We keep losing orders from small assembly shops that want to load machines, move trays and drive screws next to their people, with no fence and no separate vision rig. I want a six-axis collaborative arm with a camera at the wrist that looks along the tool. It has to reach 946 mm from the base axis to the tool axis and carry 4 kg there. Two people should be able to lift it on to a stand, so 25 kg at most. Base and tool need to turn ±240°, the elbow ±140° and the rest ±160°. Shoulder and elbow should do 160°/s, the wrist 200°/s. Repeatability is ±0.1 mm, protection IP54.

It bolts to our stand: four M10 on a 156 mm circle, with two 6 mm pins on the same circle, midway between bolts. Grippers fit ISO 9409-1-50-4-M6 and take 24 V at up to 1.5 A. Our control box feeds the arm through one 3 m cable with 48 V, real-time Ethernet, two stop lines and USB 2 for the camera. Typical draw is 220 W. If the power goes, the arm must stop and hold its load, and a service engineer must be able to free any one joint without power.

We plan 1,000 arms a year, and parts plus assembly should stay under €7,000. We mill, turn, grind, weld, cut and bend sheet, paint and assemble in house. Our regular suppliers cover castings of every kind, forgings, extrusions, plastic and rubber mouldings, stampings, springs, composites, circuit boards, and catalogue motors, gears and bearings.

The designer's answer:

**What the shoulder has to lift**

The worst case is the arm held level at full reach. The payload asks 4 × 9.81 × 0.946 = 37 Nm of the shoulder. The arm's own links add about 81 Nm by my mass estimate, so J2 must hold 118 Nm without pause. The wrist can tip the flange about 50 mm further out, which adds 2 Nm. The elbow sees about 50 Nm and the first wrist joint about 10 Nm. The base axis is vertical and only has to accelerate the arm.

**Two joint sizes, each used three times**

Six different joints would each fit their load, but every housing, shaft and cap would then run at 1,000 a year. One size for all six fails on weight: a large unit weighs about 2.5 kg more than a small one, and three of those at the wrist add over 60 Nm at J2. I use a large joint for J1 to J3 and a small one for J4 to J6. Apart from the large drive boards, each made joint part then runs at 3,000 a year or more, which serves the cost aim. The elbow could not take the small joint, whose 28 Nm is well short of 50.

**An elbow that folds past the upper arm**

With both links in one plane, tubes of 58.5 and 42.5 mm radius at 140° of fold would overlap out to 148 mm from the pivot. The forearm is therefore set 129.7 mm to the side, which leaves 29 mm between the tubes and lets the elbow turn ±155°. The centres are 429 and 411.5 mm, and the wrist adds 106 mm: 946.5 mm in all.

**Motor and gear, axis by axis**

A planetary gear with 3 arcminutes of play would move the tool 0.8 mm. Strain wave gears have practically none. At 50:1 the large motor would give 1.7 × 51 × 0.8 = 69 Nm, too little, so the ratio is 100:1 and, with the rigid ring as output, the motor turns 101 times.

- J1 to J3: 1.7 × 101 × 0.8 = 137 Nm continuous, 157 Nm peak. The size 25 reducer allows 140 Nm mean and 204 Nm peak. At 180°/s the motor runs at 3,030 rpm.
- J4 to J6: 0.35 × 101 × 0.8 = 28 Nm continuous, 54 Nm peak, against 51 and 70 Nm for size 17. At 225°/s the motor runs at 3,790 rpm.

Each output runs in one crossed roller bearing, which also takes the tilting load. An absolute 20-bit ring on the output resolves 2π × 946 / 2²⁰ = 0.006 mm at full reach.

**A brake that needs almost no power**

A spring-applied friction brake would need a magnet that pulls off the whole clamping force. Instead, a spring lifts a 7 mm pin 2 mm into the path of a four-toothed ratchet, and a small solenoid pushes it down again. At half current each solenoid holds on 1.2 W instead of 4.8 W, which saves 22 W over six joints out of the 220 W.

A rigid catch would stop rotor and arm in one blow, so the ratchet slips between two linings under a wave spring, of 168 N in J1 to J3 and 100 N in the wrist. In the large joints, with friction 0.35 on a mean radius of 16.55 mm, it slips at 2 × 0.35 × 168 × 0.01655 = 1.95 Nm, or 197 Nm at the joint. I estimate 141 Nm when worn and 256 Nm at most. The gear's own friction, at 0.8, raises that to 256 / 0.8 = 320 Nm in the reducer, which stands 369 Nm in a single blow. A spring of 240 N would hold more, but at its strongest it would load the reducer with 456 Nm, which may break it and drop the arm.

**Castings with sockets**

Housings, tubes, elbow, base and end shell are A356, gravity die cast, with sand cores where a steel core could not be drawn out. The housing has an inner deck and a side neck, and high-pressure die casting cannot hold the sand core that these need. Milling from solid would cut most of the block away, against the cost aim. Seats get 1 mm of stock and are machined.

The tubes are waisted, with 4 mm walls at the waist. Even at the strongest brake's 320 Nm the upper arm's waist sees only 14 MPa and the forearm's 26 MPa; A356 yields above 80 MPa even as cast. An extruded tube with 4 mm walls would carry that too, but would need separate end sockets.

Links join by a spigot in a socket, with radial screws under a rubber band. An axial flange would need screws reached from inside or a rim outside. In bending at the same 320 Nm the most loaded of twelve M4 takes 2 × 320 / (12 × 0.051) = 1.0 kN. The seam from elbow to forearm is narrower, so it has an 18 mm spigot and sixteen M3, at 1.1 kN each; in grade 10.9 an M3 yields in shear at about 2.4 kN.

**The other made parts**

Output plates, input covers and tool flange are turned from 6061-T6. Motor shafts are 42CrMo4, hardened and ground on their seats; centre tubes are stainless. Caps, trims and pod cover are moulded in PC-ABS, with draft, and the pod's face in PC so that it spreads the lamps' light. Brake discs are stamped; ratchets are cut from C45 and hardened. Solenoid brackets are bent sheet. Clips and foam gaskets are die-cut. Reducers, bearings, motors, encoders, linings, wave springs, seals, camera and connectors are bought.

**Keeping dust and splashes out**

Each seam between links has an O-ring, each cap a silicone gasket, and the pod foam gaskets. The plate under the base and its screws are bedded in sealant, on a ledge at least 1.4 mm wide. Left dry, the base would rely on its rim sitting flat on the stand, and a gasket would push the plate's screw heads against the stand. At the 0.6 mm running gap a grease groove stands before a lip seal on the reducer's ground ring. The seal drags by about 0.3 Nm (0.15 Nm in the wrist), which the controller allows for when it judges contact from motor current.

**Cables through every joint**

Two power cores, the bus and the camera line run inside, through a centre tube with a 17 mm bore (12 mm in the wrist). Robot cable takes 360° of twist a metre, so ±270° needs 0.75 m free. Bus and camera line lie in a flat coil under each output plate but the elbow's, where the forearm gives the length. Grommets and clips keep the twist off the plugs.

The camera line is about 4.8 m long in the arm. With the 3 m outside, that exceeds USB 2's 5 m, so a repeater sits under J1's cap. A tool board makes the 24 V, and an electronic fuse of 1.8 A guards the tool sockets.

**Camera beside the tool**

The lens axis is parallel to the tool axis, 75 mm from it. The pod ends 52 mm beyond the flange, so the gripper hides less of the view. The price is room: a tool that reaches more than about 45 mm from its axis on that side hits the pod.

**Assembly and service**

Each joint is built aside: stator, shaft unit, reducer, lip seal, output plate and tube from the output end, then brake and boards from the rear. Links join from the base outward while cables are threaded and plugged. Each cap closes once the cables on both sides of its joint are plugged. For service, a cap comes off with four screws (three in the wrist), the cables unplug, and the screws under the bands free the joint. Dimples on both sides of the running gap find its zero to about 0.03°. That is 0.5 mm at full reach, so a precise job needs a new calibration.

**Check against the brief**

- Reach: met, 946.5 mm against 946.
- Payload: met by calculation with the load's centre at the flange, 118 to 120 Nm against 137; motor temperature to be tested.
- Mass: met, 22.6 kg against 25.
- Travel: met at the joints; base and tool ±270° for 240°, elbow ±155° for 140°, others ±180° for 160°. A stand as wide as the base stops the shoulder at about 160°, and a wider one sooner. With the tool pointing back toward J4, the camera pod hits the wrist in part of J6's turn. Does the buyer need those poses, or a wider stand?
- Speed: met by motor speed, 180 and 225°/s against 160 and 200, except that near people J2 must come down slower. How much is open; can the buyer's work bear it?
- Repeatability ±0.1 mm: to be tested.
- IP54: to be tested.
- Stand, tool flange, 48 V and box cable: met, with four 11 mm holes and two 6 mm pin holes on 156 mm, four M6 on 50 mm, and a socket of two 20 A and twelve signal pins.
- Tool supply, 24 V at 1.5 A: met, with sockets rated for 1.5 A behind the 1.8 A fuse.
- Draw of 220 W: to be tested.
- Stopping and holding without power: holding met by calculation, 141 Nm at worst against 120; the stop from full speed is open, since J2 may run on by 60° (see below).
- Freeing a joint: met, with a thumb on the solenoid's plunger, but the cap must come off first and the arm must be held up. The service kit needs a shorting plug for each motor size, which isn't in the model yet. It goes on the motor's unplugged lead first, to slow the fall if a hand slips; how well it does so is to be tested.
- Contact with people: force limits to be tested.
- €7,000: not costed; quotes and assembly times are needed before release. Shared joint parts, castings and the small solenoids serve it.

Weak spots, all still open:

- At full reach J2 has only 39 Nm left to accelerate upward, so it takes about 0.8 s to reach 160°/s. If that is too slow for the buyer, the drive's 14 A limit must rise; the reducer allows 204 Nm.
- With four teeth, a joint at rest can turn 0.9° before the ratchet catches, which is 15 mm at full reach. From full speed the linings then slip on. By my estimate the loaded arm and its motor hold 58 J at 180°/s; on the way down, worn linings need 58 / (141 / 0.8 - 120) = 1.0 rad to stop J2, about 60°, and more if the gear runs freer. That can crush someone: near people the controller has to cap J2's downward speed, since half the speed leaves a quarter of the run-on, still 0.25 m at full reach. The cap's value has to come from the measured stop. If it comes out too low for the work, J2's drive board needs a relay that shorts the motor when the power goes, through resistors that keep brake and motor together under the reducer's 369 Nm.
- The wave spring of J1 to J3 is weak enough to spare the reducer, so a worn brake holds J2 with only 21 Nm in hand. A stop with that spring at its strongest has to be tested.
- There are no hard stops. The controller must keep the count of turns, or the cables can be overtwisted. It cannot count without power, so a joint freed by hand must be turned by less than half a turn. Each joint needs a stop before release, a trailing one where it turns 360° or more.

Besides the joint stops and the quotes, three tests hold up the release of the model that follows:

1. Stop J2 with its wave spring at its strongest, then measure its stop with worn linings and the arm loaded, and set its downward speed from that.
2. Free a loaded J2 with its motor shorted, and time the fall.
3. Test for IP54.

design.py (build123d, millimetres) builds the pieces and their assembly, and ends with product, the parts list, where each made piece names the folder of its shop programs. Its other words: bodies: what moves as one, the first standing still; joins: how the copies of a body hold; joints: a tree, each at 0 in the pose drawn; stops: copies that meet at the end of a range; couples: gears, screws, belts and cables; followers: pushed along until they touch; springs: their two ends; cables: drawn only; order: each copy with the way it comes from, and how far; show: about six seconds of the product at work; stands: false if it is held, hung or bolted down; mounted: what a wall, door or bench holds; yearly: how many are made in a year; spec: the ratings, loads, sizes and flows of such a product; drives: what moves each axis; tools: tool points with their payload. Part 1 of 4:

FILE: design.py
"""Six-axis collaborative arm with a wrist camera: 946 mm reach, 4 kg payload."""

from collections import namedtuple
from functools import cache
from math import ceil, cos, degrees, hypot, prod, radians, sin, sqrt, tan

from build123d import *


# ---------------------------------------------------------------- axes
SHOULDER_HEIGHT, UPPER_ARM, FOREARM = 145.2, 429, 411.5
ELBOW_OFFSET, TOOL_REACH = 129.7, 113.2
UPPER_ARM_RISE, FOREARM_RISE = 20.7, 6
RATIO, EFFICIENCY = 100, 0.8  # of the reducers; with the rigid ring as output, the motor turns RATIO + 1 times

# ---------------------------------------------------------------- sizes that all joints share
STOCK = 1  # machining stock on the castings; their end faces are coned by as much again, for draft
PRINT = 14  # length of a core print
SLIP = 0.02  # a side, off the shaft of a pilot
TIGHT = 0.01  # a side, on the shaft of a press fit
BOND = 0.03  # a side, in a bonded seat
BAND_THICK, BAND_GRIP = 1.5, 0.5
BAND_FLANK, RUNNING_GAP, LIP_THICK, LIP_DEPTH = 0.4, 0.6, 0.8, 0.9  # the output plate holds its band on both sides, and the housing stands off both
MARK_D, MARK_DEPTH, MARK_AT = 1.5, 0.6, 1.5  # the dimples beside a neck's seam, and the zero marks on both sides of a running gap
TRIM_THICK, TRIM_PROUD, TRIM_PLAY, TRIM_END_PLAY, RIM_WALL, RIM_RELIEF = 1.4, 0.4, 0.2, 0.4, 2.8, 1
GASKET_WIDE, GASKET_SQUEEZE, RIM_DROP = 2.4, 0.7, 1.9  # soft silicone on a milled rim, squeezed 16 to 23 % by 150 N; rim, post and cap stray by 0.35 together
SEAL_CORD, SEAL_GROOVE, SOCKET_SEAL_ROOM = 1.5, 2, 1.2  # O-rings, squeezed 20 % in a socket
GREASE_AT, GREASE_WIDE, GREASE_DEPTH, GAP_SEAL_WALL, GAP_SEAL_TIGHT, LIP_GRIP = 1.2, 2, 1.1, 1.5, 0.1, 0.2  # the grease groove and the lip seal behind a running gap
CAP_GROOVE, CAP_GROOVE_WIDE, POCKET_WALL, POCKET_R = 0.8, 3, 2, 4
SHOULDER_D, SHOULDER_HOLE, SHOULDER_THREAD = 4, 4.3, 5  # of the screws that pass through plastic
DOWEL_D, DOWEL_LENGTH, DOWEL_HOLE, DOWEL_SINK = 3, 8, 3.4, 4  # clocks each socket on its spigot
FRONT_BEARING_WIDE, REAR_BEARING_WIDE, TUBE_BEARING_WIDE, SEAL_WIDE, CORD = 4, 7, 4, 4, 1
SLIDING_SEAT, END_FLOAT, SNAP_GROOVE, SPLINE_PILOT = 0.005, 0.5, 0.6, 2
SHAFT_RING_GROOVE, SHAFT_RING_WIDE, SHAFT_RING_GAP = 0.5, 1.8, 3  # the snap ring behind the rear bearing's inner ring
RING_STEP, RING_ROOM = 0.025, 0.25  # the rear bearing's two snap rings are picked by thickness, so that they leave no end play; their grooves run on under the bearing to take the thickest
BOARD_THICK, BOARD_HOLE, READER, HUB_WALL, HUB_LIP = 1.6, 3.2, (4, 8, 2), 1, 0.8
LOW_SPACER, MID_SPACER, SPACER_FLATS, SPACER_STUD, BOSS_WIDE = 12, 10, 5.5, 6, 8
ENCODER_GAP, ENCODER_RING_THICK = 0.5, 2.1
LINK_PLUG, CAMERA_PLUG, CAMERA_REPEATER, CAMERA_PLUG_LIFT = (4, 18.8), (10, 5, 3.6), (20, 5, 5), 6.6
GROMMET_R, GROMMET_LIP, GROMMET_GRIP, CABLE_R, CABLE_GRIP, LEAD_SLOT = 10.5, 0.8, 0.15, 3, 0.3, 11
CLIP, CLIP_HOLES, CLIP_POST, BASE_POST_X = (9, 31, 3), 1, 25, 20  # the cable clip, how far its holes lie ahead of its post, and the posts in base and end module
# the brake
DISC_THICK, LINING_THICK, RATCHET_THICK, RATCHET_TEETH, TOOTH_HIGH, TOOTH_ROOT, TOOTH_TIP = 1.2, 1, 2, 4, 5.5, 7, 3.6
WAVE_FREE, WAVE_FITTED, WAVE_TURNS, WAVE_PRESS = 15, 8, 7, 0.2
CATCH_D, CATCH_PLAY, CATCH_LENGTH, CATCH_BORE, CATCH_ROOF, CATCH_CLEAR, BRAKE_TRAVEL = 7, 0.08, 9, 4.5, 2, 0.5, 2.5
BUSH_D, BUSH_LENGTH, BUSH_FLOOR, BUSH_FLANGE, BUSH_VENT, BUSH_TIGHT = 10, 10, 1, 0.8, 1.5, 0.02
SPRING_WIRE, SPRING_OUTER, SPRING_COILS, SPRING_FREE = 0.3, 4.2, 12, 15
SPRING_FITTED = BUSH_LENGTH + BUSH_FLANGE - BUSH_FLOOR - CATCH_ROOF
SOLENOID, SOLENOID_LIFT, SOLENOID_SCREWS, SOLENOID_SETTING, PLUNGER_OFFSET = (11, 12, 20), 6.5, (5, 15), 0.7, 1.5
STAND_THICK, STAND_BEND, STAND_WIDE, STAND_FOOT, STAND_SCREW = 1.5, 1, 14, 11, (7.5, 3.6)

# A header with its plug, mated, to the maker's sizes. A lying one has 0 on the board under its mouth, and its cable leaves along +x; an upright one has 0 under its middle.
# size: x, y and z over all; nose: how far the plug stands out of the header, and its width; rows: the x of each row of pins; ways: pins in a row; pegs: x, y and hole of a pair.
Plug = namedtuple("Plug", "size nose rows ways pitch pad hole pegs", defaults=(None,))
POWER_PLUG = Plug((21.5, 13.4, 5.2), (7, 10.2), [-20], 2, 5, 3.5, 1.9, (-10, 5.5, 1))  # Amass XT30PW-M with XT30U-F
LARGE_MOTOR_PLUG = Plug((21.5, 15.5, 5.2), (7, 11.9), [-20], 3, 3.5, 3, 1.9, (-10, 6.5, 1))  # Amass MR30PW-M with MR30-F
SMALL_MOTOR_PLUG = Plug((18.5, 13.5, 7), (7.6, 13), [-18], 5, 2.5, 1.8, 1.2, (-10.8, 5, 1.7))  # Molex Nano-Fit 105313 with 105307
BUS_PLUG = Plug((12.5, 10, 5.3), (3, 9.6), [-12, -10], 4, 2, 1.2, 0.75)  # JST S8B-PHDSS with PHDR-08VS
PAIR_PLUG = Plug((9.6, 6, 4.8), (2, 5.8), [-8.2], 2, 2, 1.2, 0.75)  # JST S2B-PH-K with PHR-2
UPRIGHT_PLUG = Plug((5, 10, 8), (2, 9.6), [-1, 1], 4, 2, 1.2, 0.75)  # JST B8B-PHDSS with PHDR-08VS
TOOL_POWER_PLUG = Plug((5.3, 10.3, 17.5), (7, 10.2), [0], 2, 5, 3, 1.8)  # Amass XT30UPB-M with XT30U-F


class Size:
    """One size of joint. Its frame: z along the joint toward the cap, 0 on the neck's axis, the neck along +x."""

    def __init__(self, **sizes):
        vars(self).update(sizes)
        self.band_low = self.band_at - self.band_wide / 2  # from a seam
        self.band_top = -self.out + self.band_low + self.band_wide
        self.mouth = self.band_top + RUNNING_GAP  # the housing's end
        self.floor = -self.out + self.spigot + 0.5  # of the output plate's cup
        self.gear_z = self.floor + self.web  # the reducer's output face
        self.brim_z = self.gear_z + self.gear_length
        self.seat_z = self.brim_z + self.cover_thick  # the shoulder that the reducer is screwed to
        self.stack_z = self.seat_z + self.coil + 0.7  # the stator's iron begins
        self.deck_under = self.stack_z + self.stack + self.coil + 0.8
        self.deck_z = self.deck_under + BUSH_LENGTH  # the bosses on the deck are faced to this height
        self.deck_bore = self.clutch_r + 1
        self.catch_r = self.root_r + TOOTH_HIGH + 0.5
        self.catch_z = self.deck_z + BUSH_FLANGE  # the top of the catch pin, released
        self.ratchet_z = self.catch_z + CATCH_CLEAR
        self.clutch_z = self.ratchet_z - LINING_THICK - 2 * DISC_THICK - WAVE_FITTED
        self.clip_z = self.ratchet_z + RATCHET_THICK + LINING_THICK + DISC_THICK
        self.solenoid_x, self.solenoid_z = -self.catch_r - PLUNGER_OFFSET, self.catch_z + SOLENOID_LIFT
        self.control_z = self.deck_z + LOW_SPACER
        self.drive_z = self.control_z + BOARD_THICK + MID_SPACER
        self.post_z = self.deck_z + self.post  # the cap's pockets rest here
        self.motor_ring_z = self.control_z - READER[2] - ENCODER_GAP - ENCODER_RING_THICK
        self.output_ring_z = self.control_z + BOARD_THICK + READER[2] + ENCODER_GAP
        self.tube_top = self.output_ring_z + ENCODER_RING_THICK + 0.4
        self.front_bearing_z = self.gear_z + self.pilot - FRONT_BEARING_WIDE
        self.cam_z = self.gear_z + self.pilot + 0.5
        self.seal_z = self.seat_z - 1 - SEAL_WIDE
        self.shaft_ring_z = self.seal_z - 0.5 - self.clip
        self.rear_bearing_z = self.shaft_ring_z - REAR_BEARING_WIDE
        self.gap_seal_z = self.gear_z + self.race_low - self.screw - self.gap_seal  # it stops on the heads of the reducer's screws
        self.dowel_r = (self.spigot_r + self.spigot_bore) / 2
        self.rated = round(self.torque * (RATIO + 1) * EFFICIENCY)  # what the motor gives without pause, at the joint


LARGE = Size(
    name="Large", r=58.5, belly=60.6, crown_r=58.8, crown_z=70, crown_flat=50, boss_r=46, top=78, out=79, neck=67, cap_wall=3,
    trim_low=(1, 32, 60.5), trim_high=(20, 43, 62.5), posts=(45, 135, -135, -45), post_r=51,
    band_wide=8, band_at=12.5,  # to hide the M4 heads
    spigot=17, spigot_r=51, spigot_bore=43.5, screws=12, screw=4, sink=7.7, rim_screw=12, web=6, pilot=4, wall=4,
    gear_r=55, gear_length=34, spline_r=42.5, spline_bore=32, spline_high=14, race_low=12.5, gap_seal=7, brim=3.3, cam_wide=9,  # size 25
    fixed_r=51, fixed_screw=35, output_r=38.5, output_screw=30, cover_thick=4, o_rings=(66, 92),
    stator_r=44, stator_bore=26, stack=22, coil=5.5, sleeve_r=48.5, trench_z=-6, deck_thick=4, lead_d=4, lead_notch=15,
    shaft_r=15, shaft_bore=12, front_r=18.5, rear_r=21, seal_r=18.5, tube_r=10, tube_bore=8.5, tube_bearing=6704, tube_bearing_r=13.5, encoder_r=19.5, clip=1.5,
    root_r=20, clutch_r=18.5, waves=4, wave_wide=3.2, wave_thick=0.49, preload=168,
    board_r=54.5, spacers=(0, 110, -115), post=40, drop_x=52, motor_plug=LARGE_MOTOR_PLUG, motor_plug_turn=0, torque=1.7, peak=157, speed=180,
)
SMALL = Size(
    name="Small", r=42.5, belly=44.6, crown_r=42.9, crown_z=52, crown_flat=37, boss_r=33, top=58.5, out=56, neck=50, cap_wall=2.6,
    trim_low=(0, 26.5, 45), trim_high=(14, 32, 47), posts=(0, 110, -110), post_r=35,
    band_wide=7, band_at=6.5,
    spigot=10.5, spigot_r=36.5, spigot_bore=31, screws=8, screw=3, sink=6.9, rim_screw=10, web=4, pilot=3.5, wall=3.5,
    gear_r=40, gear_length=26.5, spline_r=30, spline_bore=22.5, spline_high=11, race_low=10.5, gap_seal=6, brim=2.5, cam_wide=6.5,  # size 17
    fixed_r=37, fixed_screw=25, output_r=27, output_screw=20, cover_thick=3, o_rings=(47, 66),
    stator_r=30, stator_bore=17, stack=11, coil=4, sleeve_r=33.5, trench_z=-3, deck_thick=3, lead_d=2.6, lead_notch=8,
    shaft_r=10, shaft_bore=8, front_r=13.5, rear_r=16, seal_r=13, tube_r=7.5, tube_bore=6, tube_bearing=6702, tube_bearing_r=10.5, encoder_r=15.5, clip=1.2,
    root_r=14.5, clutch_r=13, waves=3, wave_wide=2.6, wave_thick=0.43, preload=100,
    board_r=38.5, spacers=(42, 148, -148, -42), post=32, drop_x=36, motor_plug=SMALL_MOTOR_PLUG, motor_plug_turn=-30, torque=0.35, peak=54, speed=225,
)
ELBOW_SEAM = Size(**{**vars(SMALL), **dict(spigot=18, spigot_bore=29, screws=16, rim_screw=12)})  # as small as the wrist's seams, but it carries the third joint's torque
LEAD_ANGLE, LINK_ANGLE, READER_ANGLE, POWER_ANGLE, BUS_ANGLE, USB_ANGLE = 70, -76, 90, -128, 140, 20
POWER_Y, BUS_Y, USB_Y, POWER_PLUG_TURN, BRAKE_PLUG_Y, HEAT_PLUG_TURN = -9.5, 8.2, 12, 15, -11.8, 30  # where the cables drop to the neck, and how plugs lie

# ---------------------------------------------------------------- base, arms and elbow
BASE_R, BASE_RIM, BASE_HIGH, BASE_WAIST, BASE_WALL = 88, 5.5, SHOULDER_HEIGHT - LARGE.out, (70.8, 36), 4.5
BOLT_R, BOLT_HOLE, BOLT_SEAT, BOLT_SPOT, BOLT_FLOOR, BOLT_POCKET, BOLT_POCKET_BACK, BOLT_POCKET_BLEND = 78, 11, 6.5, 21, 8.5, 17.5, 60.5, 1.5
BASE_FLAT, BASE_FLAT_LEAN, CONNECTOR_Z, CONNECTOR_D = 74, 4, 20, 20
BASE_PIN_D, BASE_PIN_R, BASE_RECESS, BASE_RECESS_R, PLATE_THICK, PLATE_SCREW_R, FOOT_R = 6, 78, 3.5, 83, 1.5, 57.5, 13
ELBOW_FACE, ELBOW_FULLNESS = 65.5, 2.4
TUBE_WALL = 4
UPPER_TUBE, UPPER_WAIST, UPPER_SEAMS = UPPER_ARM - 2 * LARGE.neck, 46, (LARGE, LARGE)
FORE_TUBE, FORE_WAIST, FORE_SEAMS = FOREARM - ELBOW_FACE - SMALL.neck, 34, (ELBOW_SEAM, SMALL)

# ---------------------------------------------------------------- end module, in the frame of the last joint, the camera toward -x
LIGHT_Z, FLANGE_Z, FLANGE_RIM_Z, LIGHT_BORE, FLANGE_BORE, FLANGE_PILOT, FLANGE_FLOOR = -95.3, -99, -107, 40.4, 33, 1.5, -100.5
TOOL_BOSS_D, TOOL_RECESS_D, TOOL_RECESS, TOOL_CIRCLE_D, TOOL_PIN_D = 63, 31.5, 6, 50, 6  # ISO 9409-1-50-4-M6
RIM_SCREW_R, RIM_SCREW_ANGLE, RIM_SCREW_SINK, LIGHT_PORTS, LIGHT_SQUEEZE = 37, 30, 3, 8, 0.5
TOOL_BOARD_R, TOOL_BOARD_SCREW_R = 32, 28
FLANGE_DOWEL_D, FLANGE_DOWEL_LENGTH, FLANGE_DOWEL_R, FLANGE_DOWEL_ANGLE = 4, 10, 36.7, 345  # it takes 2.2 kN when the brake slips
FLANGE_SLOT, FLANGE_SLOT_EDGE = (5, 4.03, 5.5), 0.3  # length, width and depth of the dowel's radial slot: the pilot alone centres the flange
FREE_BUTTON, TOOL_SOCKETS, SOCKET_Z, SOCKET_D, COUPLING_D = (240, -77.5), (50, 95), -72, 10, 8
LENS_X, POD_JOINT, POD_FACE, POD_TOP, DOME_FULLNESS, POD_WALL, POD_EDGE = -75, -158, -165, -49.3, 2.9, 2, 1
POD_ROWS = [(FLANGE_Z, -104.5, -45, 35), (-130, -103.2, -46.1, 33.6), (POD_FACE, -100.7, -48.3, 31)]  # z, outer x, inner x, half width
POD_OUTLINE = [(-0.94, 0.45), (-0.8, 0.82), (-0.52, 0.98), (-0.05, 1), (0.38, 0.97), (0.72, 0.8), (0.95, 0.52)]  # as parts of half depth and half width
BRIDGE_ROWS = [(-33, 26, -56.5), (-38, 19.5, -57.5), (-43.5, 16, -61.5), (-49, 20, -58), (-55, 26, -56.5)]  # x, half width, top
POD_LIP, POD_GASKET_THICK, POD_GASKET_GAP = 1.1, 1.5, 1  # foam, squeezed by a third
FLUTE_X, FLUTE_Y, FLUTE_R, FLUTE_Z = -57, 25.5, 4.5, -103
FACE_SCREWS, LASER_AT, LASER_D, WINDOW_D, WINDOW_THICK = [(-92, 20), (-92, -20), (-54, 14.5), (-54, -14.5)], (-84.5, 24), 6, 23, 1.5
FACE_RIM, FACE_SUNK, WINDOW_RING_D = 2, 0.3, 27
PANEL_WIDE, PANEL_END, PANEL_THICK, POD_BUTTONS, BUTTON_D, BEZEL_D = 22, -97, 1.3, (0.28, 0.65, 0.985), 10, 13
CAMERA, CAMERA_Z, LENS_D, LENS_END = (29, 29, 30), -108, 20, -161
BRACKET, BRACKET_THICK, BRACKET_SCREW_X, BRACKET_SCREW_Y, CAMERA_SCREWS = (15, 24, 35), 3, -85, 7, (-114, -128)
LAMP_R, LAMP_BORE, LAMP_SCREW_Y, LAMP_LEAD, PASSAGE_Z, LASER_LENGTH = 20.5, 11, 17, (-63, -11.5), -79, 14
TOOL_PLUGS = dict(digital=(20, 50), analogue=(20, 95), free=(21, 240), buttons=(21, 163), lamp=(21, 197))  # radius and angle
TOOL_CLIP_ANGLE, TOOL_CLIP_HIGH = 45, 18
POD_PLUG, POD_PLUGS, POD_PLUG_Z, CAMERA_SUPPLY = (4, 3, 10), dict(lamp=(-66, -18), laser=(-68, 19)), -114, (-63, -8)
CORE_D, BUS_D, USB_D, SOCKET_LEAD_DS, HEAT_LEAD_D, HEAT_LEAD_BESIDE, WIRE_D, BEND = 2.4, 3.4, 3, (3.5, 3), 1.8, 3.2, 0.9, 10.5  # cables

PITCH = {2: 0.4, 3: 0.5, 4: 0.7, 6: 1}
CLEAR = {2: 2.4, 3: 3.4, 4: 4.5}
FROM_TOP, FROM_BOTTOM = (Align.CENTER, Align.CENTER, Align.MAX), (Align.CENTER, Align.CENTER, Align.MIN)

# Holes of one kind. places: their mouths, z out of the metal; tap, pitch, thread: the thread and its length; sink: a countersink; spot: a flat seat's diameter and depth.
Holes = namedtuple("Holes", "places d depth tap pitch thread ream sink spot", defaults=(0, 0, 0, False, 0, None))


# ================================================================ drawing aids
def outline(*corners):
    """A face through corners (x, y). A third number rounds that corner, or chamfers it if it is negative."""
    with BuildSketch() as sketch:
        Polygon(*[corner[:2] for corner in corners], align=None)
        for x, y, *edge in corners:
            if edge:
                corner = sketch.vertices().sort_by_distance((x, y))[0]
                fillet(corner, edge[0]) if edge[0] > 0 else chamfer(corner, -edge[0])
    return sketch.face()


def section(*corners):
    """Half a section through corners (r, z), to be revolved about z."""
    return Plane.XZ * outline(*corners)


def ring_section(inner, outer, low, high):
    return section((inner, low), (outer, low), (outer, high), (inner, high))


def polar(r, angle, z=0):
    return Vector(r * cos(radians(angle)), r * sin(radians(angle)), z)


def spaced(count, first=0):
    return [first + 360 * k / count for k in range(count)]


def axial(r, z, angles, way=1):
    """Places on a circle that face up, or down if way is -1."""
    return [Plane(polar(r, angle, z), polar(1, angle), (0, 0, way)).location for angle in angles]


def radial(r, z, angles):
    return [Plane(polar(r, angle, z), (0, 0, 1), polar(1, angle)).location for angle in angles]


def tapped(places, size, thread, depth=None, pitch=None, **more):
    pitch = pitch or PITCH[size]
    return Holes(places, size - pitch, depth or thread + 3 * pitch, size, pitch, thread, **more)


def moved(place, kinds):
    return [holes._replace(places=[place * mouth for mouth in holes.places]) for holes in kinds]


def drill(kinds):
    """Cuts holes into the part that is being built."""
    for holes in kinds:
        steps = [(holes.d / 2, -holes.depth)]
        if holes.tap:
            steps = [(holes.tap / 2, -holes.thread)] + steps * (holes.depth > holes.thread)
        if holes.spot:
            steps = [(holes.spot[0] / 2, -holes.spot[1])] + steps
        corners = [(0, 1), (steps[0][0], 1)]
        if holes.sink:
            corners = [(0, 0.5), (holes.sink / 2 + 0.5, 0.5), (steps[0][0], steps[0][0] - holes.sink / 2)]
        for (r, z), (next_r, _) in zip(steps, steps[1:] + [(0, 0)]):
            corners += [(r, z), (next_r, z)]
        cutter = Solid.revolve(section(*corners), 360, Axis.Z).rotate(Axis.Z, 25)
        add([mouth * cutter for mouth in holes.places], mode=Mode.SUBTRACT)


def turned(*corners, holes=()):
    """A part that is one revolved section, with its holes."""
    with BuildPart() as part:
        revolve(section(*corners), Axis.Z)
        drill(holes)
    return part.part


def plain_ring(inner, outer, low, high):
    return turned((inner, low), (outer, low), (outer, high), (inner, high))


# ================================================================ spigots and sockets: the one way in which links are joined
# A spigot's frame: 0 on the seam, z toward its tip. Countersunk screws under a band go through the socket into it.
# The pilot alone centres a seam. Its dowel brings the screw holes into line, with 0.2 of play a side for the scatter of two drill jigs; the screws' cones then fix it.
# An O-ring at the spigot's root seals the seam; thread locker and the band close the screws' holes.
def rim_angles(j):
    return spaced(j.screws, 180 / j.screws)


def spigot_holes(j):
    wall = j.spigot_r - j.spigot_bore
    return [tapped(radial(j.spigot_r, j.band_at, rim_angles(j)), j.screw, wall + 2 * PITCH[j.screw], wall + 2 * PITCH[j.screw]),
            Holes(axial(j.dowel_r, j.spigot, [0]), DOWEL_HOLE, DOWEL_LENGTH / 2 + 0.5, sink=DOWEL_SINK)]


def socket_holes(j):
    return [Holes(radial(j.r - BAND_THICK, j.band_at, rim_angles(j)), CLEAR[j.screw], j.r - j.spigot_r, sink=j.sink)]


def dimples(r, z):
    return [Holes(radial(r, z, spaced(2, 90)), MARK_D, MARK_DEPTH)]


def socket_mouth(j, seam=0):
    """The recess of the O-ring, from the seam inward."""
    r, floor = j.spigot_r - SLIP + SOCKET_SEAL_ROOM, seam + SEAL_GROOVE
    return [(r, seam, -0.4), (r, floor), (j.spigot_r, floor, -0.3)]


def spigot_stock(j):
    """The spigot as cast."""
    return section((0, -1), (j.r - 2, -1), (j.r - 0.1, 0), (j.r - 0.1, STOCK), (j.spigot_r + STOCK, 2 * STOCK), (j.spigot_r + STOCK, j.spigot + STOCK), (j.spigot_bore, j.spigot + 2 * STOCK), (0, j.spigot + 2 * STOCK))


def spigot_cut(j):
    """What the lathe takes off it."""
    r = j.spigot_r - SLIP
    return section((r, 0), (j.r + 3, 0), (j.r + 3, j.spigot + 3), (j.spigot_bore - 3, j.spigot + 3), (j.spigot_bore - 3, j.spigot), (r - 0.8, j.spigot), (r, j.spigot - 0.8))


def neck_frame(j):
    return Plane((j.neck, 0, 0), (0, 0, 1), (1, 0, 0)).location


# ================================================================ joint housing, cap, trim, gasket and band
def barrel_arc(j, inset=0):
    """The one arc that housing and cap share."""
    return Edge.make_three_point_arc((j.r - inset, j.mouth), (j.belly - inset, 0), (j.crown_r - inset, j.crown_z))


def barrel_r(j, z):
    arc = barrel_arc(j)
    return arc.arc_center.X + sqrt(arc.radius**2 - (z - arc.arc_center.Y) ** 2)


def trim_r(j, z, inset=0):
    """The trim is a cone, so that it has draft; the housing's rim follows it."""
    top = j.trim_high[2]
    return j.belly + TRIM_PROUD + (barrel_r(j, top) + 0.1 - j.belly) * z / top - inset


def rim_cone(j, outer, inner):
    low, high = -5, j.top
    return section((trim_r(j, low, inner), low), (trim_r(j, low, outer), low), (trim_r(j, high, outer), high), (trim_r(j, high, inner), high))


@cache
def above(j, heights, lift=0):
    """All that lies above one of the trim's edges, which sweep from the back of the barrel up to the neck."""
    arc = Edge.make_three_point_arc(*[(x, z + lift) for x, z in zip((-j.belly, 0, j.r), heights)])
    far = j.belly + 30
    ends = [(x, arc.arc_center.Y + sqrt(arc.radius**2 - (x - arc.arc_center.X) ** 2)) for x in (-far, 0, far)]
    with BuildPart() as part:
        with BuildSketch(Plane.XZ):
            with BuildLine():
                ThreePointArc(*ends)
                Polyline(ends[2], (far, 2 * j.top), (-far, 2 * j.top), ends[0])
            make_face()
        extrude(amount=far, both=True)
    return part.part


def rim_plane(j, lift=0):
    """The housing's rim is flat, and slants under the ends of the trim's upper edge."""
    back, neck = Vector(-j.belly, 0, j.trim_high[0]), Vector(j.r, 0, j.trim_high[2])
    return Plane((back + neck) / 2 + Vector(0, 0, lift - RIM_DROP), neck - back, (neck - back).cross(Vector(0, 1, 0)))


def above_rim(j, lift=0):
    with BuildPart() as part:
        with Locations(rim_plane(j, lift)):
            Box(5 * j.r, 4 * j.r, 2 * j.top, align=FROM_BOTTOM)
    return part.part


def neck_blend(j):
    """The neck, which flows out of the barrel along a saddle and ends round."""
    rails = []
    for angle in spaced(48, 100):
        z, turn = (j.r + 2.5) * sin(radians(angle)), 84 * cos(radians(angle))
        end = Vector(j.neck + STOCK, j.r * cos(radians(angle)), j.r * sin(radians(angle)))
        foot, normal = polar(barrel_r(j, z), turn, z), polar(1, turn, barrel_r(j, z - 0.5) - barrel_r(j, z + 0.5))
        corner = end - Vector((end - foot).dot(normal) / normal.X, 0, 0)
        foot -= normal * 0.05
        rails.append([foot * (1 - t) ** 2 + corner * 2 * t * (1 - t) + end * t * t for t in (0, 0.2, 0.4, 0.6, 0.8, 1)] + [Vector(0, end.Y, end.Z) * 0.7])
    *rings, root = [Wire([Edge.make_spline(list(points), periodic=True, parameters=list(range(len(rails) + 1)))]) for points in zip(*rails)]
    faces = [Face(root), *Shell.make_loft([root, rings[0]], True).faces(), *Shell.make_loft(rings).faces(), Face(rings[-1])]
    return Solid(Shell(faces)).fix()


@cache
def housing_body(j):
    with BuildPart() as part:
        with BuildSketch(Plane.XZ):
            with BuildLine():
                add(barrel_arc(j))
                Polyline((j.crown_r, j.crown_z), (0, j.crown_z), (0, j.mouth - 2 * STOCK), (j.gear_r - 2, j.mouth - 2 * STOCK), (j.r, j.mouth - STOCK), (j.r, j.mouth))
            make_face()
        revolve(axis=Axis.Z)
        add(neck_blend(j))
        revolve(neck_frame(j) * spigot_stock(j), Axis.X)
    return part.part


@cache
def rebate(j, stock=0):
    """The room of the trim and of all above the rim."""
    with BuildPart() as part:
        revolve(rim_cone(j, -4, TRIM_THICK + TRIM_PLAY), Axis.Z)
        add(above(j, j.trim_low), mode=Mode.INTERSECT)
    with BuildPart() as over:
        revolve(rim_cone(j, -3, TRIM_THICK + TRIM_PLAY + RIM_WALL + RIM_RELIEF), Axis.Z)
        add(above_rim(j, stock), mode=Mode.INTERSECT)
        add(part.part)
    return over.part


@cache
def deck(j):
    """The stator's sleeve with its deck, and the bosses of posts, spacers and brake, as cast."""
    with BuildPart() as part:
        revolve(ring_section(0, j.sleeve_r, j.trench_z - 2, j.deck_under + j.deck_thick), Axis.Z)
        with BuildSketch(Plane.XY.offset(j.trench_z - 2)):
            with Locations(axial(j.post_r + 1, 0, j.posts + j.spacers)):
                Rectangle(16, BOSS_WIDE)
            Rectangle(STAND_FOOT + 3 - stand_x(j), STAND_WIDE + 1, align=(Align.MAX, Align.CENTER))
            Circle(trim_r(j, j.deck_z, TRIM_THICK + TRIM_PLAY + RIM_WALL / 2), mode=Mode.INTERSECT)
        extrude(amount=j.deck_z + 1.5 * STOCK - j.trench_z + 2)
    return part.part


@cache
def housing_core(j):
    """The sand core, with a print at each of the three openings. Inside."""
    inset, top = TRIM_THICK + TRIM_PLAY + RIM_WALL, j.trim_high[2] + PRINT
    bore, coil_r, hole = j.gear_r - STOCK, j.stator_r - 2 - STOCK, j.deck_bore - STOCK
    with BuildPart() as neck:
        wide, flange = j.r - j.wall, j.neck - j.wall - 1
        revolve(outline((0, 0), (0, wide), (flange, wide, 3), (flange, j.spigot_bore, 2), (j.neck + j.spigot + PRINT, j.spigot_bore), (j.neck + j.spigot + PRINT, 0)), Axis.X)
        with Locations((flange, 0, j.trench_z)):
            Box(30, 0.8 * j.r, j.r, align=(Align.MAX, Align.CENTER, Align.MAX), mode=Mode.SUBTRACT)
        revolve(outline((0, 0), (0, j.spigot_bore), (j.neck, j.spigot_bore), (j.neck, 0)), Axis.X)
        revolve(ring_section(0, j.gear_r + j.wall, -j.out, j.trench_z), Axis.Z, mode=Mode.SUBTRACT)
    with BuildPart() as part:
        revolve(section((0, j.trench_z), (trim_r(j, j.trench_z, inset), j.trench_z), (trim_r(j, top, inset), top), (0, top)), Axis.Z)
        add(neck.part)
        add(deck(j), mode=Mode.SUBTRACT)
        revolve(section((0, j.mouth - PRINT), (bore, j.mouth - PRINT), (bore, j.seat_z - STOCK, 2), (j.stator_r - STOCK, j.seat_z - STOCK, 1.5),
                        (j.stator_r - STOCK, j.stack_z + j.stack - 2), (coil_r, j.stack_z + j.stack), (coil_r, j.deck_under - STOCK), (hole, j.deck_under - STOCK),
                        (hole, j.deck_z + 3), (0, j.deck_z + 3)), Axis.Z)
        with Locations(axial(coil_r - 7, j.stack_z + j.stack - 1, [LEAD_ANGLE])):  # open to the top, so that the motor's lead goes through with its plug on
            Box(j.sleeve_r - coil_r + 9, LEAD_SLOT, j.deck_z - j.stack_z - j.stack, align=(Align.MIN, Align.CENTER, Align.MIN))
    return part.part


def lead_z(j):
    return j.stack_z + j.stack + j.coil / 2


def housing_bore(j):
    """Seats of reducer and stator, from the mouth inward."""
    lip, stop = j.r - LIP_THICK, j.stack_z + j.stack
    return [(lip, j.mouth), (lip, j.mouth + LIP_DEPTH), (j.gear_r + SLIP, j.mouth + LIP_DEPTH, -0.6), (j.gear_r + SLIP, j.seat_z), (j.stator_r + BOND, j.seat_z, -0.6),
            (j.stator_r + BOND, stop), (j.stator_r - 2, stop), (j.stator_r - 2, j.deck_under), (j.deck_bore, j.deck_under), (j.deck_bore, j.deck_z)]


def housing_deck(j):
    """The tops of the bosses, from the wall inward."""
    reach = j.post_r + 4.2
    return [(reach, j.deck_z + 2 * STOCK), (reach, j.deck_z), (j.deck_bore, j.deck_z)]


def zero_marks(j):
    """At the mouth, across the running gap from the output plate's dimples. At the joint's zero a gauge with two balls seats in one of each, to 0.03 mm:
    0.03 degrees in a large joint, 0.04 in a small one. What the calibration finds at that place is stored"""
    return dimples(barrel_r(j, j.mouth + LIP_DEPTH + MARK_AT), j.mouth + LIP_DEPTH + MARK_AT)


def housing_holes(j):
    through = j.trench_z - j.seat_z + 2 * PITCH[j.screw]
    return [tapped(axial(j.fixed_r, j.seat_z, rim_angles(j), -1), j.screw, through), tapped(axial(j.post_r, j.deck_z, j.posts + j.spacers), 3, 7), tapped(stand_screw_places(j, j.deck_z), 3, 5.5),
            Holes([Pos(-j.catch_r, 0, j.deck_z)], BUSH_D, BUSH_LENGTH + 1, ream=True), *moved(neck_frame(j), spigot_holes(j) + dimples(j.r, -MARK_AT)), *zero_marks(j)]


def housing(j):
    with BuildPart() as part:
        add(housing_body(j))
        add(rebate(j), mode=Mode.SUBTRACT)
        add(housing_core(j), mode=Mode.SUBTRACT)
        revolve(section((0, j.mouth - 3), (j.r + 1, j.mouth - 3), (j.r + 1, j.mouth), *housing_bore(j), *housing_deck(j)[-2::-1], (0, j.deck_z + 2 * STOCK)), Axis.Z, mode=Mode.SUBTRACT)
        revolve(neck_frame(j) * spigot_cut(j), Axis.X, mode=Mode.SUBTRACT)
        drill(housing_holes(j))
    return part.part


def cap_pocket(j, wall):
    """A screw pocket, open toward the edge; with a wall, the boss round it."""
    low = j.post_z + POCKET_WALL - wall
    with BuildPart() as part:
        with BuildSketch(Plane.XY.offset(low)):
            with Locations((j.post_r + 10, 0)):
                SlotCenterToCenter(20, 2 * (POCKET_R + wall - 0.3))
        extrude(amount=j.top - low + 1, taper=-2)
    return part.part


@cache
def cap_outside(j):
    floor, half = j.top - CAP_GROOVE, CAP_GROOVE_WIDE / 2
    with BuildPart() as part:
        with BuildSketch(Plane.XZ):
            with BuildLine():
                add(barrel_arc(j))
                ThreePointArc((j.crown_r, j.crown_z), (j.crown_flat + 0.65 * (j.crown_r - j.crown_flat), j.crown_z + 0.72 * (j.top - j.crown_z)), (j.crown_flat, j.top))
                Line((j.crown_flat, j.top), (j.boss_r + half, j.top))
                ThreePointArc((j.boss_r + half, j.top), (j.boss_r, floor), (j.boss_r - half, j.top))
                Polyline((j.boss_r - half, j.top), (0, j.top), (0, j.mouth), (j.r, j.mouth))
            make_face()
        revolve(axis=Axis.Z)
        add([Rot(0, 0, angle) * cap_pocket(j, 0) for angle in j.posts], mode=Mode.SUBTRACT)
    return part.part


@cache
def cap_inside(j):
    wall, roof = j.cap_wall, j.top - CAP_GROOVE / 2 - j.cap_wall
    with BuildPart() as part:
        with BuildSketch(Plane.XZ):
            with BuildLine():
                add(barrel_arc(j, wall))
                ThreePointArc((j.crown_r - wall, j.crown_z), (j.crown_flat + 0.6 * (j.crown_r - wall - j.crown_flat), j.crown_z + 0.68 * (roof - j.crown_z)), (j.crown_flat, roof))
                Polyline((j.crown_flat, roof), (0, roof), (0, j.mouth), (j.r - wall, j.mouth))
            make_face()
        revolve(axis=Axis.Z)
        add([Rot(0, 0, angle) * cap_pocket(j, POCKET_WALL) for angle in j.posts], mode=Mode.SUBTRACT)
    return part.part


def cap_holes(j):
    return [Holes(axial(j.post_r, j.post_z + POCKET_WALL, j.posts), SHOULDER_HOLE, POCKET_WALL)]


def cap(j):
    with BuildPart() as part:
        add(cap_outside(j))
        add(above(j, j.trim_high, TRIM_END_PLAY), mode=Mode.INTERSECT)
        add(cap_inside(j), mode=Mode.SUBTRACT)
        drill(cap_holes(j))
    return part.part


def trim(j):
    with BuildPart() as part:
        revolve(rim_cone(j, 0, TRIM_THICK), Axis.Z)
        add(above(j, j.trim_low), mode=Mode.INTERSECT)
        add(above(j, j.trim_high), mode=Mode.SUBTRACT)
    return part.part


def gasket(j):
    """Lies on the housing's rim, where the trim keeps it, and is drawn as thick as it is before the cap squeezes it."""
    with BuildPart() as part:
        revolve(rim_cone(j, TRIM_THICK + TRIM_PLAY, TRIM_THICK + TRIM_PLAY + GASKET_WIDE), Axis.Z)
        add(above_rim(j), mode=Mode.INTERSECT)
        add(above(j, j.trim_high, TRIM_END_PLAY + GASKET_SQUEEZE), mode=Mode.SUBTRACT)
    return part.part


def band(j):
    """Hides the screws of a socket."""
    bore, outer = j.r - BAND_THICK - BAND_GRIP, j.r - BAND_GRIP / 2
    return turned((bore, 0), (outer, 0, 0.3), (outer, j.band_wide, 0.3), (bore, j.band_wide))


# ================================================================ base
def bolt_pocket(wall):
    """One bolt's pocket; with a wall, the lump that it makes inside."""
    low, back = (BASE_RECESS - 1, PLATE_SCREW_R - 3.5) if wall else (BOLT_FLOOR, BOLT_POCKET_BACK)
    with BuildPart() as part:
        with BuildSketch(Plane.XY.offset(low)):
            with Locations((back + 30, 0)):
                RectangleRounded(60, 2 * (BOLT_POCKET + wall - 0.5), 14 + wall)
        extrude(amount=BASE_HIGH - low + 2, taper=-1.5)
        if not wall:
            fillet(part.edges().group_by(Axis.Z)[0], 2)
    return Solid(part.solid().wrapped)


def connector_frame():
    lean = radians(BASE_FLAT_LEAN)
    return Plane((BASE_FLAT - (CONNECTOR_Z - BASE_RIM) * tan(lean), 0, CONNECTOR_Z), (0, 1, 0), (cos(lean), 0, sin(lean))).location


def base_flat(wall):
    """The flat for the connector; with a wall, what backs it inside."""
    low, slope = BASE_RECESS - 1 if wall else BASE_RIM + 1, tan(radians(BASE_FLAT_LEAN))
    with BuildPart() as part:
        edge = [(BASE_FLAT - wall - (z - BASE_RIM) * slope, z) for z in (low, BASE_HIGH)]
        extrude(section(edge[0] + (2,) * (not wall), (BASE_R + 5, low), (BASE_R + 5, BASE_HIGH), edge[1]), 50, both=True)
    return part.part


@cache
def base_skin():
    with BuildPart() as part:
        with BuildSketch(Plane.XZ):
            with BuildLine():
                ThreePointArc((BASE_R, BASE_RIM), BASE_WAIST, (LARGE.r, BASE_HIGH))
                Polyline((LARGE.r, BASE_HIGH), (LARGE.r - 1, BASE_HIGH + STOCK), (LARGE.spigot_r + STOCK + 0.5, BASE_HIGH + STOCK), (LARGE.spigot_r + STOCK, BASE_HIGH + LARGE.spigot + STOCK),
                         (0, BASE_HIGH + LARGE.spigot + STOCK), (0, -STOCK), (BASE_R + 0.2, -STOCK), (BASE_R, BASE_RIM))
            make_face()
        revolve(axis=Axis.Z)
        add([Rot(0, 0, angle) * bolt_pocket(0) for angle in spaced(4, 45)], mode=Mode.SUBTRACT)
        cone = faces().filter_by(GeomType.PLANE, reverse=True).sort_by(SortBy.AREA)[-1]
        fillet([edge for wire in cone.inner_wires() for edge in wire.edges()], BOLT_POCKET_BLEND)
        add(base_flat(0), mode=Mode.SUBTRACT)
    return part.part


def base_feet(more=0):
    """The pads on which it stands: under the four bolts and the two dowel holes."""
    with BuildSketch() as sketch:
        with Locations(axial(BOLT_R + 10, 0, spaced(4, 45))):
            SlotCenterToCenter(20, 2 * (FOOT_R + more))
        with Locations(axial(BASE_PIN_R + 10, 0, spaced(2, 90))):
            SlotCenterToCenter(20, 2 * (BASE_PIN_D + 1 + more))
    return sketch.sketch


@cache
def base_inside():
    """Inside."""
    under, top = BASE_HIGH - BASE_WALL - 1, BASE_HIGH + LARGE.spigot + STOCK
    with BuildPart() as part:
        revolve(section((0, BASE_RECESS), (BASE_R - 11, BASE_RECESS), (BASE_R - 11.4, 16, 6), (BASE_WAIST[0] - 5, BASE_WAIST[1], 40), (LARGE.r - 3, under, 3),
                        (LARGE.spigot_bore + 0.8, under, 2), (LARGE.spigot_bore, top), (0, top)), Axis.Z)
        add([Rot(0, 0, angle) * bolt_pocket(BASE_WALL) for angle in spaced(4, 45)], mode=Mode.SUBTRACT)
        add(base_flat(BASE_WALL), mode=Mode.SUBTRACT)
        with BuildSketch(Plane.XY.offset(BASE_RECESS - 1)):  # ribs behind the dowel holes, wide enough to bed the plate's edge on
            with Locations(axial(BASE_PIN_R + 10, 0, spaced(2, 90))):
                SlotCenterToCenter(20, 2 * (BASE_PIN_D + 3))
        extrude(amount=BASE_WAIST[1], taper=-2, mode=Mode.SUBTRACT)
        with BuildSketch(Plane.XY.offset(-STOCK)):
            Circle(BASE_RECESS_R + 0.3)
            add(base_feet(-0.3), mode=Mode.SUBTRACT)
        extrude(amount=BASE_RECESS + STOCK, taper=3)
    return part.part


def bolt_holes():
    """For M10 bolts on ISO 7092 washers, 18 across: the seats lie so low that the cone is wider than the washers."""
    return [Holes(axial(BOLT_R, BOLT_FLOOR, spaced(4, 45)), BOLT_HOLE, BOLT_FLOOR + 1, spot=(BOLT_SPOT, BOLT_FLOOR - BOLT_SEAT))]


def base_holes():
    return [*moved(Pos(0, 0, BASE_HIGH) * Rot(0, 0, 90), spigot_holes(LARGE)), Holes(axial(BASE_PIN_R, 0, spaced(2, 90), -1), BASE_PIN_D, 7, ream=True),
            tapped(axial(PLATE_SCREW_R, BASE_RECESS, spaced(4, 45), -1), 3, 5.5), tapped([connector_frame()], CONNECTOR_D, BASE_WALL + 3, BASE_WALL + 3, pitch=1)]


def make_base():
    with BuildPart() as part:
        add(base_skin())
        add(base_inside(), mode=Mode.SUBTRACT)
        revolve(ring_section(0, BASE_R + 2, -3, 0), Axis.Z, mode=Mode.SUBTRACT)
        revolve(Pos(0, 0, BASE_HIGH) * spigot_cut(LARGE), Axis.Z, mode=Mode.SUBTRACT)
        drill(bolt_holes() + base_holes())
    return part.part


def make_base_plate():
    """Closes the base from below. It and its screws are bedded in sealant."""
    with BuildPart() as part:
        with BuildSketch():
            Circle(BASE_RECESS_R - 0.6)
            add(base_feet(0.6), mode=Mode.SUBTRACT)
            fillet(vertices().filter_by(lambda v: hypot(v.X, v.Y) > BASE_RECESS_R - 1 and abs(v.Y) > 1), 2)
            with Locations(axial(PLATE_SCREW_R, 0, spaced(4, 45)) + [Pos(BASE_POST_X, 0)]):
                Circle(CLEAR[3] / 2, mode=Mode.SUBTRACT)
        extrude(amount=PLATE_THICK)
    return part.part


# ================================================================ waisted tubes and elbow
@cache
def tube_skin(j, length, waist):
    collar = j.band_low + j.band_wide + 0.5
    with BuildPart() as part:
        with BuildSketch(Plane.XZ):
            with BuildLine():
                ThreePointArc((j.r, collar), (waist, length / 2), (j.r, length - collar))
                Polyline((j.r, length - collar), (j.r, length + STOCK), (j.spigot_r - 2, length + 2 * STOCK), (0, length + 2 * STOCK),
                         (0, -2 * STOCK), (j.spigot_r - 2, -2 * STOCK), (j.r, -STOCK), (j.r, collar))
            make_face()
        revolve(axis=Axis.Z)
    return part.part


def tube_ends(length):
    return [Pos(), Pos(0, 0, length) * Rot(180, 0, 0)]


@cache
def tube_core(seams, length, waist):
    """seams: the sizes of its two sockets. Behind each stands a lug for the dowel"""
    j, (first, last) = seams[0], (seam.spigot + 1 for seam in seams)
    bore, behind = j.spigot_r - STOCK, max(first, last) + 6
    wide = j.spigot_r + (1 if j is LARGE else -1)  # the wall thickens toward the ends, where the casting is fed
    with BuildPart() as part:
        with BuildSketch(Plane.XZ):
            with BuildLine():
                ThreePointArc((wide, behind), (waist - TUBE_WALL, length / 2), (wide, length - behind))
                Polyline((wide, length - behind), (bore, length - last), (bore, length + 2 * PRINT), (0, length + 2 * PRINT), (0, -2 * PRINT), (bore, -2 * PRINT), (bore, first), (wide, behind))
            make_face()
        revolve(axis=Axis.Z)
        for seam, end in zip(seams, tube_ends(length)):
            with Locations(end * Pos(seam.dowel_r - DOWEL_D - 0.5, 0, seam.spigot + 0.5 - STOCK)):
                Box(15, BOSS_WIDE, DOWEL_LENGTH, align=(Align.MIN, Align.CENTER, Align.MIN), mode=Mode.SUBTRACT)
    return part.part


def tube_socket(j):
    return [(j.r + 1, 0), *socket_mouth(j), (j.spigot_r, j.spigot + 0.5), (j.dowel_r - DOWEL_D - 1, j.spigot + 0.5)]


def tube_holes(seams, length):
    dowel = lambda j: [Holes(axial(j.dowel_r, j.spigot + 0.5, [0], -1), DOWEL_D - 2 * TIGHT, DOWEL_LENGTH / 2, ream=True)]
    return [holes for j, end in zip(seams, tube_ends(length)) for holes in moved(end, socket_holes(j) + dowel(j))]


def arm_tube(seams, length, waist):
    with BuildPart() as part:
        add(tube_skin(seams[0], length, waist))
        add(tube_core(seams, length, waist), mode=Mode.SUBTRACT)
        for j, end in zip(seams, tube_ends(length)):
            revolve(end * section((0, -3), (j.r + 1, -3), *tube_socket(j), (0, j.spigot + 0.5)), Axis.Z, mode=Mode.SUBTRACT)
            revolve(end * ring_section(j.r - BAND_THICK, j.r + 1, j.band_low, j.band_low + j.band_wide), Axis.Z, mode=Mode.SUBTRACT)
        drill(tube_holes(seams, length))
    return part.part


def make_upper_arm():
    return arm_tube(UPPER_SEAMS, UPPER_TUBE, UPPER_WAIST)


def make_forearm():
    return arm_tube(FORE_SEAMS, FORE_TUBE, FORE_WAIST)

def elbow_ends():
    """The spigots for the third joint's output plate and for the forearm."""
    return [(LARGE, Pos(0, 0, -LARGE.out)), (ELBOW_SEAM, Plane((ELBOW_FACE, 0, -ELBOW_OFFSET), (0, 0, -1), (1, 0, 0)).location)]


def elbow_body(wall=0):
    """A loft through ovals that fan round the inside corner, from the joint's circle to the forearm's."""
    pivot, arcs = Vector(ELBOW_FACE, 0, -LARGE.out), []
    long, deep = ELBOW_FACE + LARGE.r, ELBOW_OFFSET + SMALL.r - LARGE.out
    for k in range(9):
        angle = radians(90 * k / 8)
        way = Vector(-cos(angle), 0, -sin(angle))
        far = (abs(way.X / long) ** ELBOW_FULLNESS + abs(way.Z / deep) ** ELBOW_FULLNESS) ** (-1 / ELBOW_FULLNESS)
        near = (ELBOW_FACE - LARGE.r) * way.X**2 + (deep - 2 * SMALL.r) * way.Z**2
        half = LARGE.r + (SMALL.r - LARGE.r) * (way.Z**2 + degrees(angle) / 90) / 2
        plane = Plane(pivot + way * (far + near) / 2, -way, (sin(angle), 0, -cos(angle)))
        arcs.append(Wire([Edge.make_ellipse((far - near) / 2 - wall, half - wall, plane, 0, 180)]))
    side = Shell.make_loft(arcs).face()
    ends = [Face(Wire([arc.edge(), arc.edge().mirror(Plane.XZ)])) for arc in (arcs[0], arcs[-1])]
    return Solid(Shell([side, side.mirror(Plane.XZ), *ends])).fix()


@cache
def elbow_skin():
    with BuildPart() as part:
        add(elbow_body())
        for j, end in elbow_ends():
            revolve(end * spigot_stock(j), Axis(end))
    return part.part


@cache
def elbow_core():
    with BuildPart() as part:
        add(elbow_body(LARGE.wall))
        with Locations((ELBOW_FACE - SMALL.wall - 0.5, 0, -LARGE.out - LARGE.wall - 0.5)):
            Box(200, 200, 200, align=(Align.MAX, Align.CENTER, Align.MAX), mode=Mode.INTERSECT)
        for j, end in elbow_ends():
            revolve(end * ring_section(0, j.spigot_bore, -12, j.spigot + 2 * PRINT), Axis(end))
    return part.part


def elbow_holes():
    return [holes for j, end in elbow_ends() for holes in moved(end, spigot_holes(j))]


def make_elbow():
    with BuildPart() as part:
        add(elbow_skin())
        add(elbow_core(), mode=Mode.SUBTRACT)
        for j, end in elbow_ends():
            revolve(end * spigot_cut(j), Axis(end), mode=Mode.SUBTRACT)
        drill(elbow_holes())
    return part.part


# ================================================================ end module and camera pod
def pod_section(z, outer, inner, half, wall=0):
    middle, deep = (outer + inner) / 2, (inner - outer) / 2 - wall
    points = [(middle - deep, 0, z), *[(middle + u * deep, v * (half - wall), z) for u, v in POD_OUTLINE], (middle + deep, 0, z)]
    side = Edge.make_spline(points, tangents=[(0, 1, 0), (0, -1, 0)], parameters=list(range(len(points))))
    return Face(Wire([side, side.mirror(Plane.XZ)]))


def dome_scale(t):
    return (1 - t**DOME_FULLNESS) ** (1 / DOME_FULLNESS)


@cache
def dome(wall=0):
    """The back of the pod; with a wall, the room in it."""
    _, outer, inner, half = POD_ROWS[0]
    middle, deep, high = (outer + inner) / 2, (inner - outer) / 2 - wall, POD_TOP - FLANGE_Z - wall
    rows = [(FLANGE_Z + t * high, dome_scale(abs(t))) for t in (-0.1, 0.1, 0.3, 0.5, 0.67, 0.8, 0.89, 0.95, 0.985, 0.998)]
    with BuildPart() as part:
        loft([pod_section(z, middle - deep * f, middle + deep * f, (half - wall) * f) for z, f in rows])
    return part.part


def panel_outline(play):
    """The strip over the dome. It widens downward and outward, for draft on the panel and in its recess."""
    half, low, top = PANEL_WIDE / 2 + play, PANEL_END - play, POD_TOP + 5
    narrow = half - (top - low) * tan(radians(0.7))
    with BuildPart() as part:
        extrude(section((LENS_X - half, low, half - 0.5), (LENS_X + half, low, half - 0.5), (LENS_X + narrow, top), (LENS_X - narrow, top)), 40, taper=-0.7)
        mirror(about=Plane.XZ)
    return part.part


def button_places():
    """Where the four buttons stand on the skin: one on the module, three up the side of the dome."""
    half, high, places = POD_ROWS[0][3], POD_TOP - FLANGE_Z, radial(SMALL.r, FREE_BUTTON[1], [FREE_BUTTON[0]])
    for t in POD_BUTTONS:
        normal = (0, dome_scale(t) ** (DOME_FULLNESS - 1) / half, t ** (DOME_FULLNESS - 1) / high)
        places.append(Plane((LENS_X, half * dome_scale(t), FLANGE_Z + t * high), (1, 0, 0), normal).location)
    return places


def button_holes():
    return [tapped(button_places(), BUTTON_D, 7, 7, pitch=0.75, spot=(BEZEL_D + 1, 2))]


def tool_socket_holes():
    return [tapped(radial(SMALL.r, SOCKET_Z, TOOL_SOCKETS), SOCKET_D, 6.5, 6.5, pitch=0.75, spot=(14, 1))]


def flute_places(z, way=1):
    return [Plane((FLUTE_X, side * FLUTE_Y, z), polar(1, side * 50), (0, 0, way)).location for side in (1, -1)]


@cache
def end_shell_skin():
    low = FLANGE_Z - STOCK
    with BuildPart() as panel:
        add(panel_outline(0.3))
        add(dome(PANEL_THICK), mode=Mode.SUBTRACT)
    with BuildPart() as part:
        add(dome())
        add(panel.part, mode=Mode.SUBTRACT)
        loft([Plane((x, 0, (top - 125) / 2), (0, 1, 0), (1, 0, 0)) * bridge_section(half, top + 125) for x, half, top in BRIDGE_ROWS])
        revolve(ring_section(0, SMALL.r, low - 3, -SMALL.out), Axis.Z)
        revolve(Pos(0, 0, -SMALL.out) * spigot_stock(SMALL), Axis.Z)
        extrude(Plane.YZ * outline((-50, 0), (-50, low), (0, low - 1.5 * STOCK), (50, low), (50, 0)), 120, both=True, mode=Mode.INTERSECT)
    return part.part


def bridge_section(half, high):
    with BuildSketch() as sketch:
        RectangleRounded(2 * half, high, 0.85 * half)
    return sketch.face()


@cache
def end_shell_core():
    """Inside."""
    low, wide, roof = FLANGE_Z - PRINT, SMALL.r - SMALL.wall - 0.5, -SMALL.out - SMALL.wall - 1
    with BuildPart() as pod:
        add(dome(4.5))
        extrude(faces().sort_by(Axis.Z)[0], PRINT - 5)
        with Locations(flute_places(low)):  # bosses for the cover's screws
            with Locations((4, 0)):
                Box(16, 8, PRINT + 11, align=FROM_BOTTOM, mode=Mode.SUBTRACT)
        with Locations((BRACKET_SCREW_X + 4, 0, low)):  # ledge for the camera's bracket
            Box(30, BRACKET[1], PRINT + 7, align=(Align.MAX, Align.CENTER, Align.MIN), mode=Mode.SUBTRACT)
    with BuildPart() as part:
        revolve(section((0, low), (wide, low), (wide, roof, 2), (SMALL.spigot_bore, roof, 1.5), (SMALL.spigot_bore, -SMALL.out + SMALL.spigot + PRINT), (0, -SMALL.out + SMALL.spigot + PRINT)), Axis.Z)
        with Locations(axial(TOOL_BOARD_SCREW_R + 6, low, spaced(4, RIM_SCREW_ANGLE))):  # lugs for flange and board
            Box(19, 7, PRINT + 15, align=FROM_BOTTOM, mode=Mode.SUBTRACT)
        with Locations(axial(FLANGE_BORE - 1, low, [FLANGE_DOWEL_ANGLE])):  # and for the flange's dowel
            Box(11, BOSS_WIDE + 2, PRINT + 14, align=(Align.MIN, Align.CENTER, Align.MIN), mode=Mode.SUBTRACT)
        add(pod.part)
        with BuildSketch(Plane((-30, 0, PASSAGE_Z), (0, 1, 0), (-1, 0, 0))):
            RectangleRounded(22, 25, 8)
        extrude(amount=26)
    return part.part


def end_shell_seat():
    """Seats of light ring and flange, from the face inward."""
    return [(SMALL.r + 0.2, FLANGE_Z), (SMALL.r + 0.2, LIGHT_Z), (LIGHT_BORE - 0.1, LIGHT_Z, -0.3), (LIGHT_BORE - 0.1, LIGHT_Z + FLANGE_PILOT), (20, LIGHT_Z + FLANGE_PILOT)]


def bracket_places(z, way):
    return [Plane((BRACKET_SCREW_X, side * BRACKET_SCREW_Y, z), (1, 0, 0), (0, 0, way)).location for side in (1, -1)]


def end_shell_holes():
    seat = LIGHT_Z + FLANGE_PILOT
    lugs = axial(RIM_SCREW_R, seat, spaced(4, RIM_SCREW_ANGLE), -1) + axial(TOOL_BOARD_SCREW_R, seat, spaced(4, RIM_SCREW_ANGLE), -1)
    return [*moved(Pos(0, 0, -SMALL.out), spigot_holes(SMALL)), tapped(lugs + flute_places(FLANGE_Z, -1), 3, 7), tapped(bracket_places(FLANGE_Z, -1), 3, 8.5, 8.5)]


def flange_slot_frame():
    return Plane(axial(FLANGE_DOWEL_R, LIGHT_Z + FLANGE_PILOT, [FLANGE_DOWEL_ANGLE], -1)[0])


def make_end_shell():
    with BuildPart() as part:
        add(end_shell_skin())
        add(end_shell_core(), mode=Mode.SUBTRACT)
        revolve(section((20, FLANGE_Z - 4), (115, FLANGE_Z - 4), (115, FLANGE_Z), *end_shell_seat()), Axis.Z, mode=Mode.SUBTRACT)
        revolve(Pos(0, 0, -SMALL.out) * spigot_cut(SMALL), Axis.Z, mode=Mode.SUBTRACT)
        drill(end_shell_holes() + button_holes() + tool_socket_holes())
        length, wide, deep = FLANGE_SLOT
        for edge, amount, taper in ((0, deep, 0), (FLANGE_SLOT_EDGE, FLANGE_SLOT_EDGE, 45)):  # the slot and its lead-in
            with BuildSketch(flange_slot_frame()):
                SlotOverall(length + 2 * edge, wide + 2 * edge)
            extrude(amount=-amount, taper=taper, mode=Mode.SUBTRACT)
    return part.part


def panel_holes():
    return [Holes(button_places()[1:], BEZEL_D + 0.5, 4)]


@cache
def panel_blank():
    with BuildPart() as part:
        add(dome())
        add(panel_outline(0), mode=Mode.INTERSECT)
        add(dome(PANEL_THICK), mode=Mode.SUBTRACT)
    return part.part


def make_button_panel():
    with BuildPart() as part:
        add(panel_blank())
        drill(panel_holes())
    return part.part


def pod_row(z):
    """The front's sizes at any height, on parabolas through its three rows."""
    levels = [row[0] for row in POD_ROWS]
    weights = [prod((z - other) / (level - other) for other in levels if other != level) for level in levels]
    return [sum(weight * size for weight, size in zip(weights, sizes)) for sizes in zip(*POD_ROWS)]


@cache
def pod_body(low, high, wall=0):
    """A length of the pod's front with its two flutes; with a wall, the room in it."""
    with BuildPart() as flute:
        with BuildSketch(Plane.XY.offset(POD_FACE - 1)):
            with Locations((8, 0)):
                SlotCenterToCenter(16, 2 * (FLUTE_R + 1 + wall))
        extrude(amount=(FLANGE_Z + 1 if wall else FLUTE_Z) - POD_FACE + 1, taper=1)
    with BuildPart() as part:
        loft([pod_section(*pod_row(z), wall) for z in (low, (low + high) / 2, high)])
        if low == POD_FACE and not wall:
            fillet(faces().sort_by(Axis.Z)[0].edges(), POD_EDGE)
        add([place * flute.part for place in flute_places(0)], mode=Mode.SUBTRACT)
    return part.part


def lamp_screws():
    return [(LENS_X, side * LAMP_SCREW_Y) for side in (1, -1)]


def pod_seam(top, low, high):
    """A strip behind the lip of a rim at top: the cover's rim runs outside its two screws, the face's follows the flutes."""
    with BuildPart() as part:
        with BuildSketch(Plane.XY.offset(low)):
            for wall, mode in ((POD_LIP, Mode.ADD), (POD_WALL + 0.3, Mode.SUBTRACT)):
                rim = pod_section(*pod_row(top), wall) if top == FLANGE_Z else pod_body(POD_FACE, top, wall).faces().sort_by(Axis.Z)[-1]
                add(Pos(0, 0, -top) * rim, mode=mode)
        extrude(amount=high - low)
    return part.part


def pod_gasket(top):
    """Drawn as thick as it is before the screws draw the lip home."""
    return pod_seam(top, top - POD_GASKET_GAP, top - POD_GASKET_GAP + POD_GASKET_THICK)


def make_cover_gasket():
    return pod_gasket(FLANGE_Z)


def make_face_gasket():
    return pod_gasket(POD_JOINT)
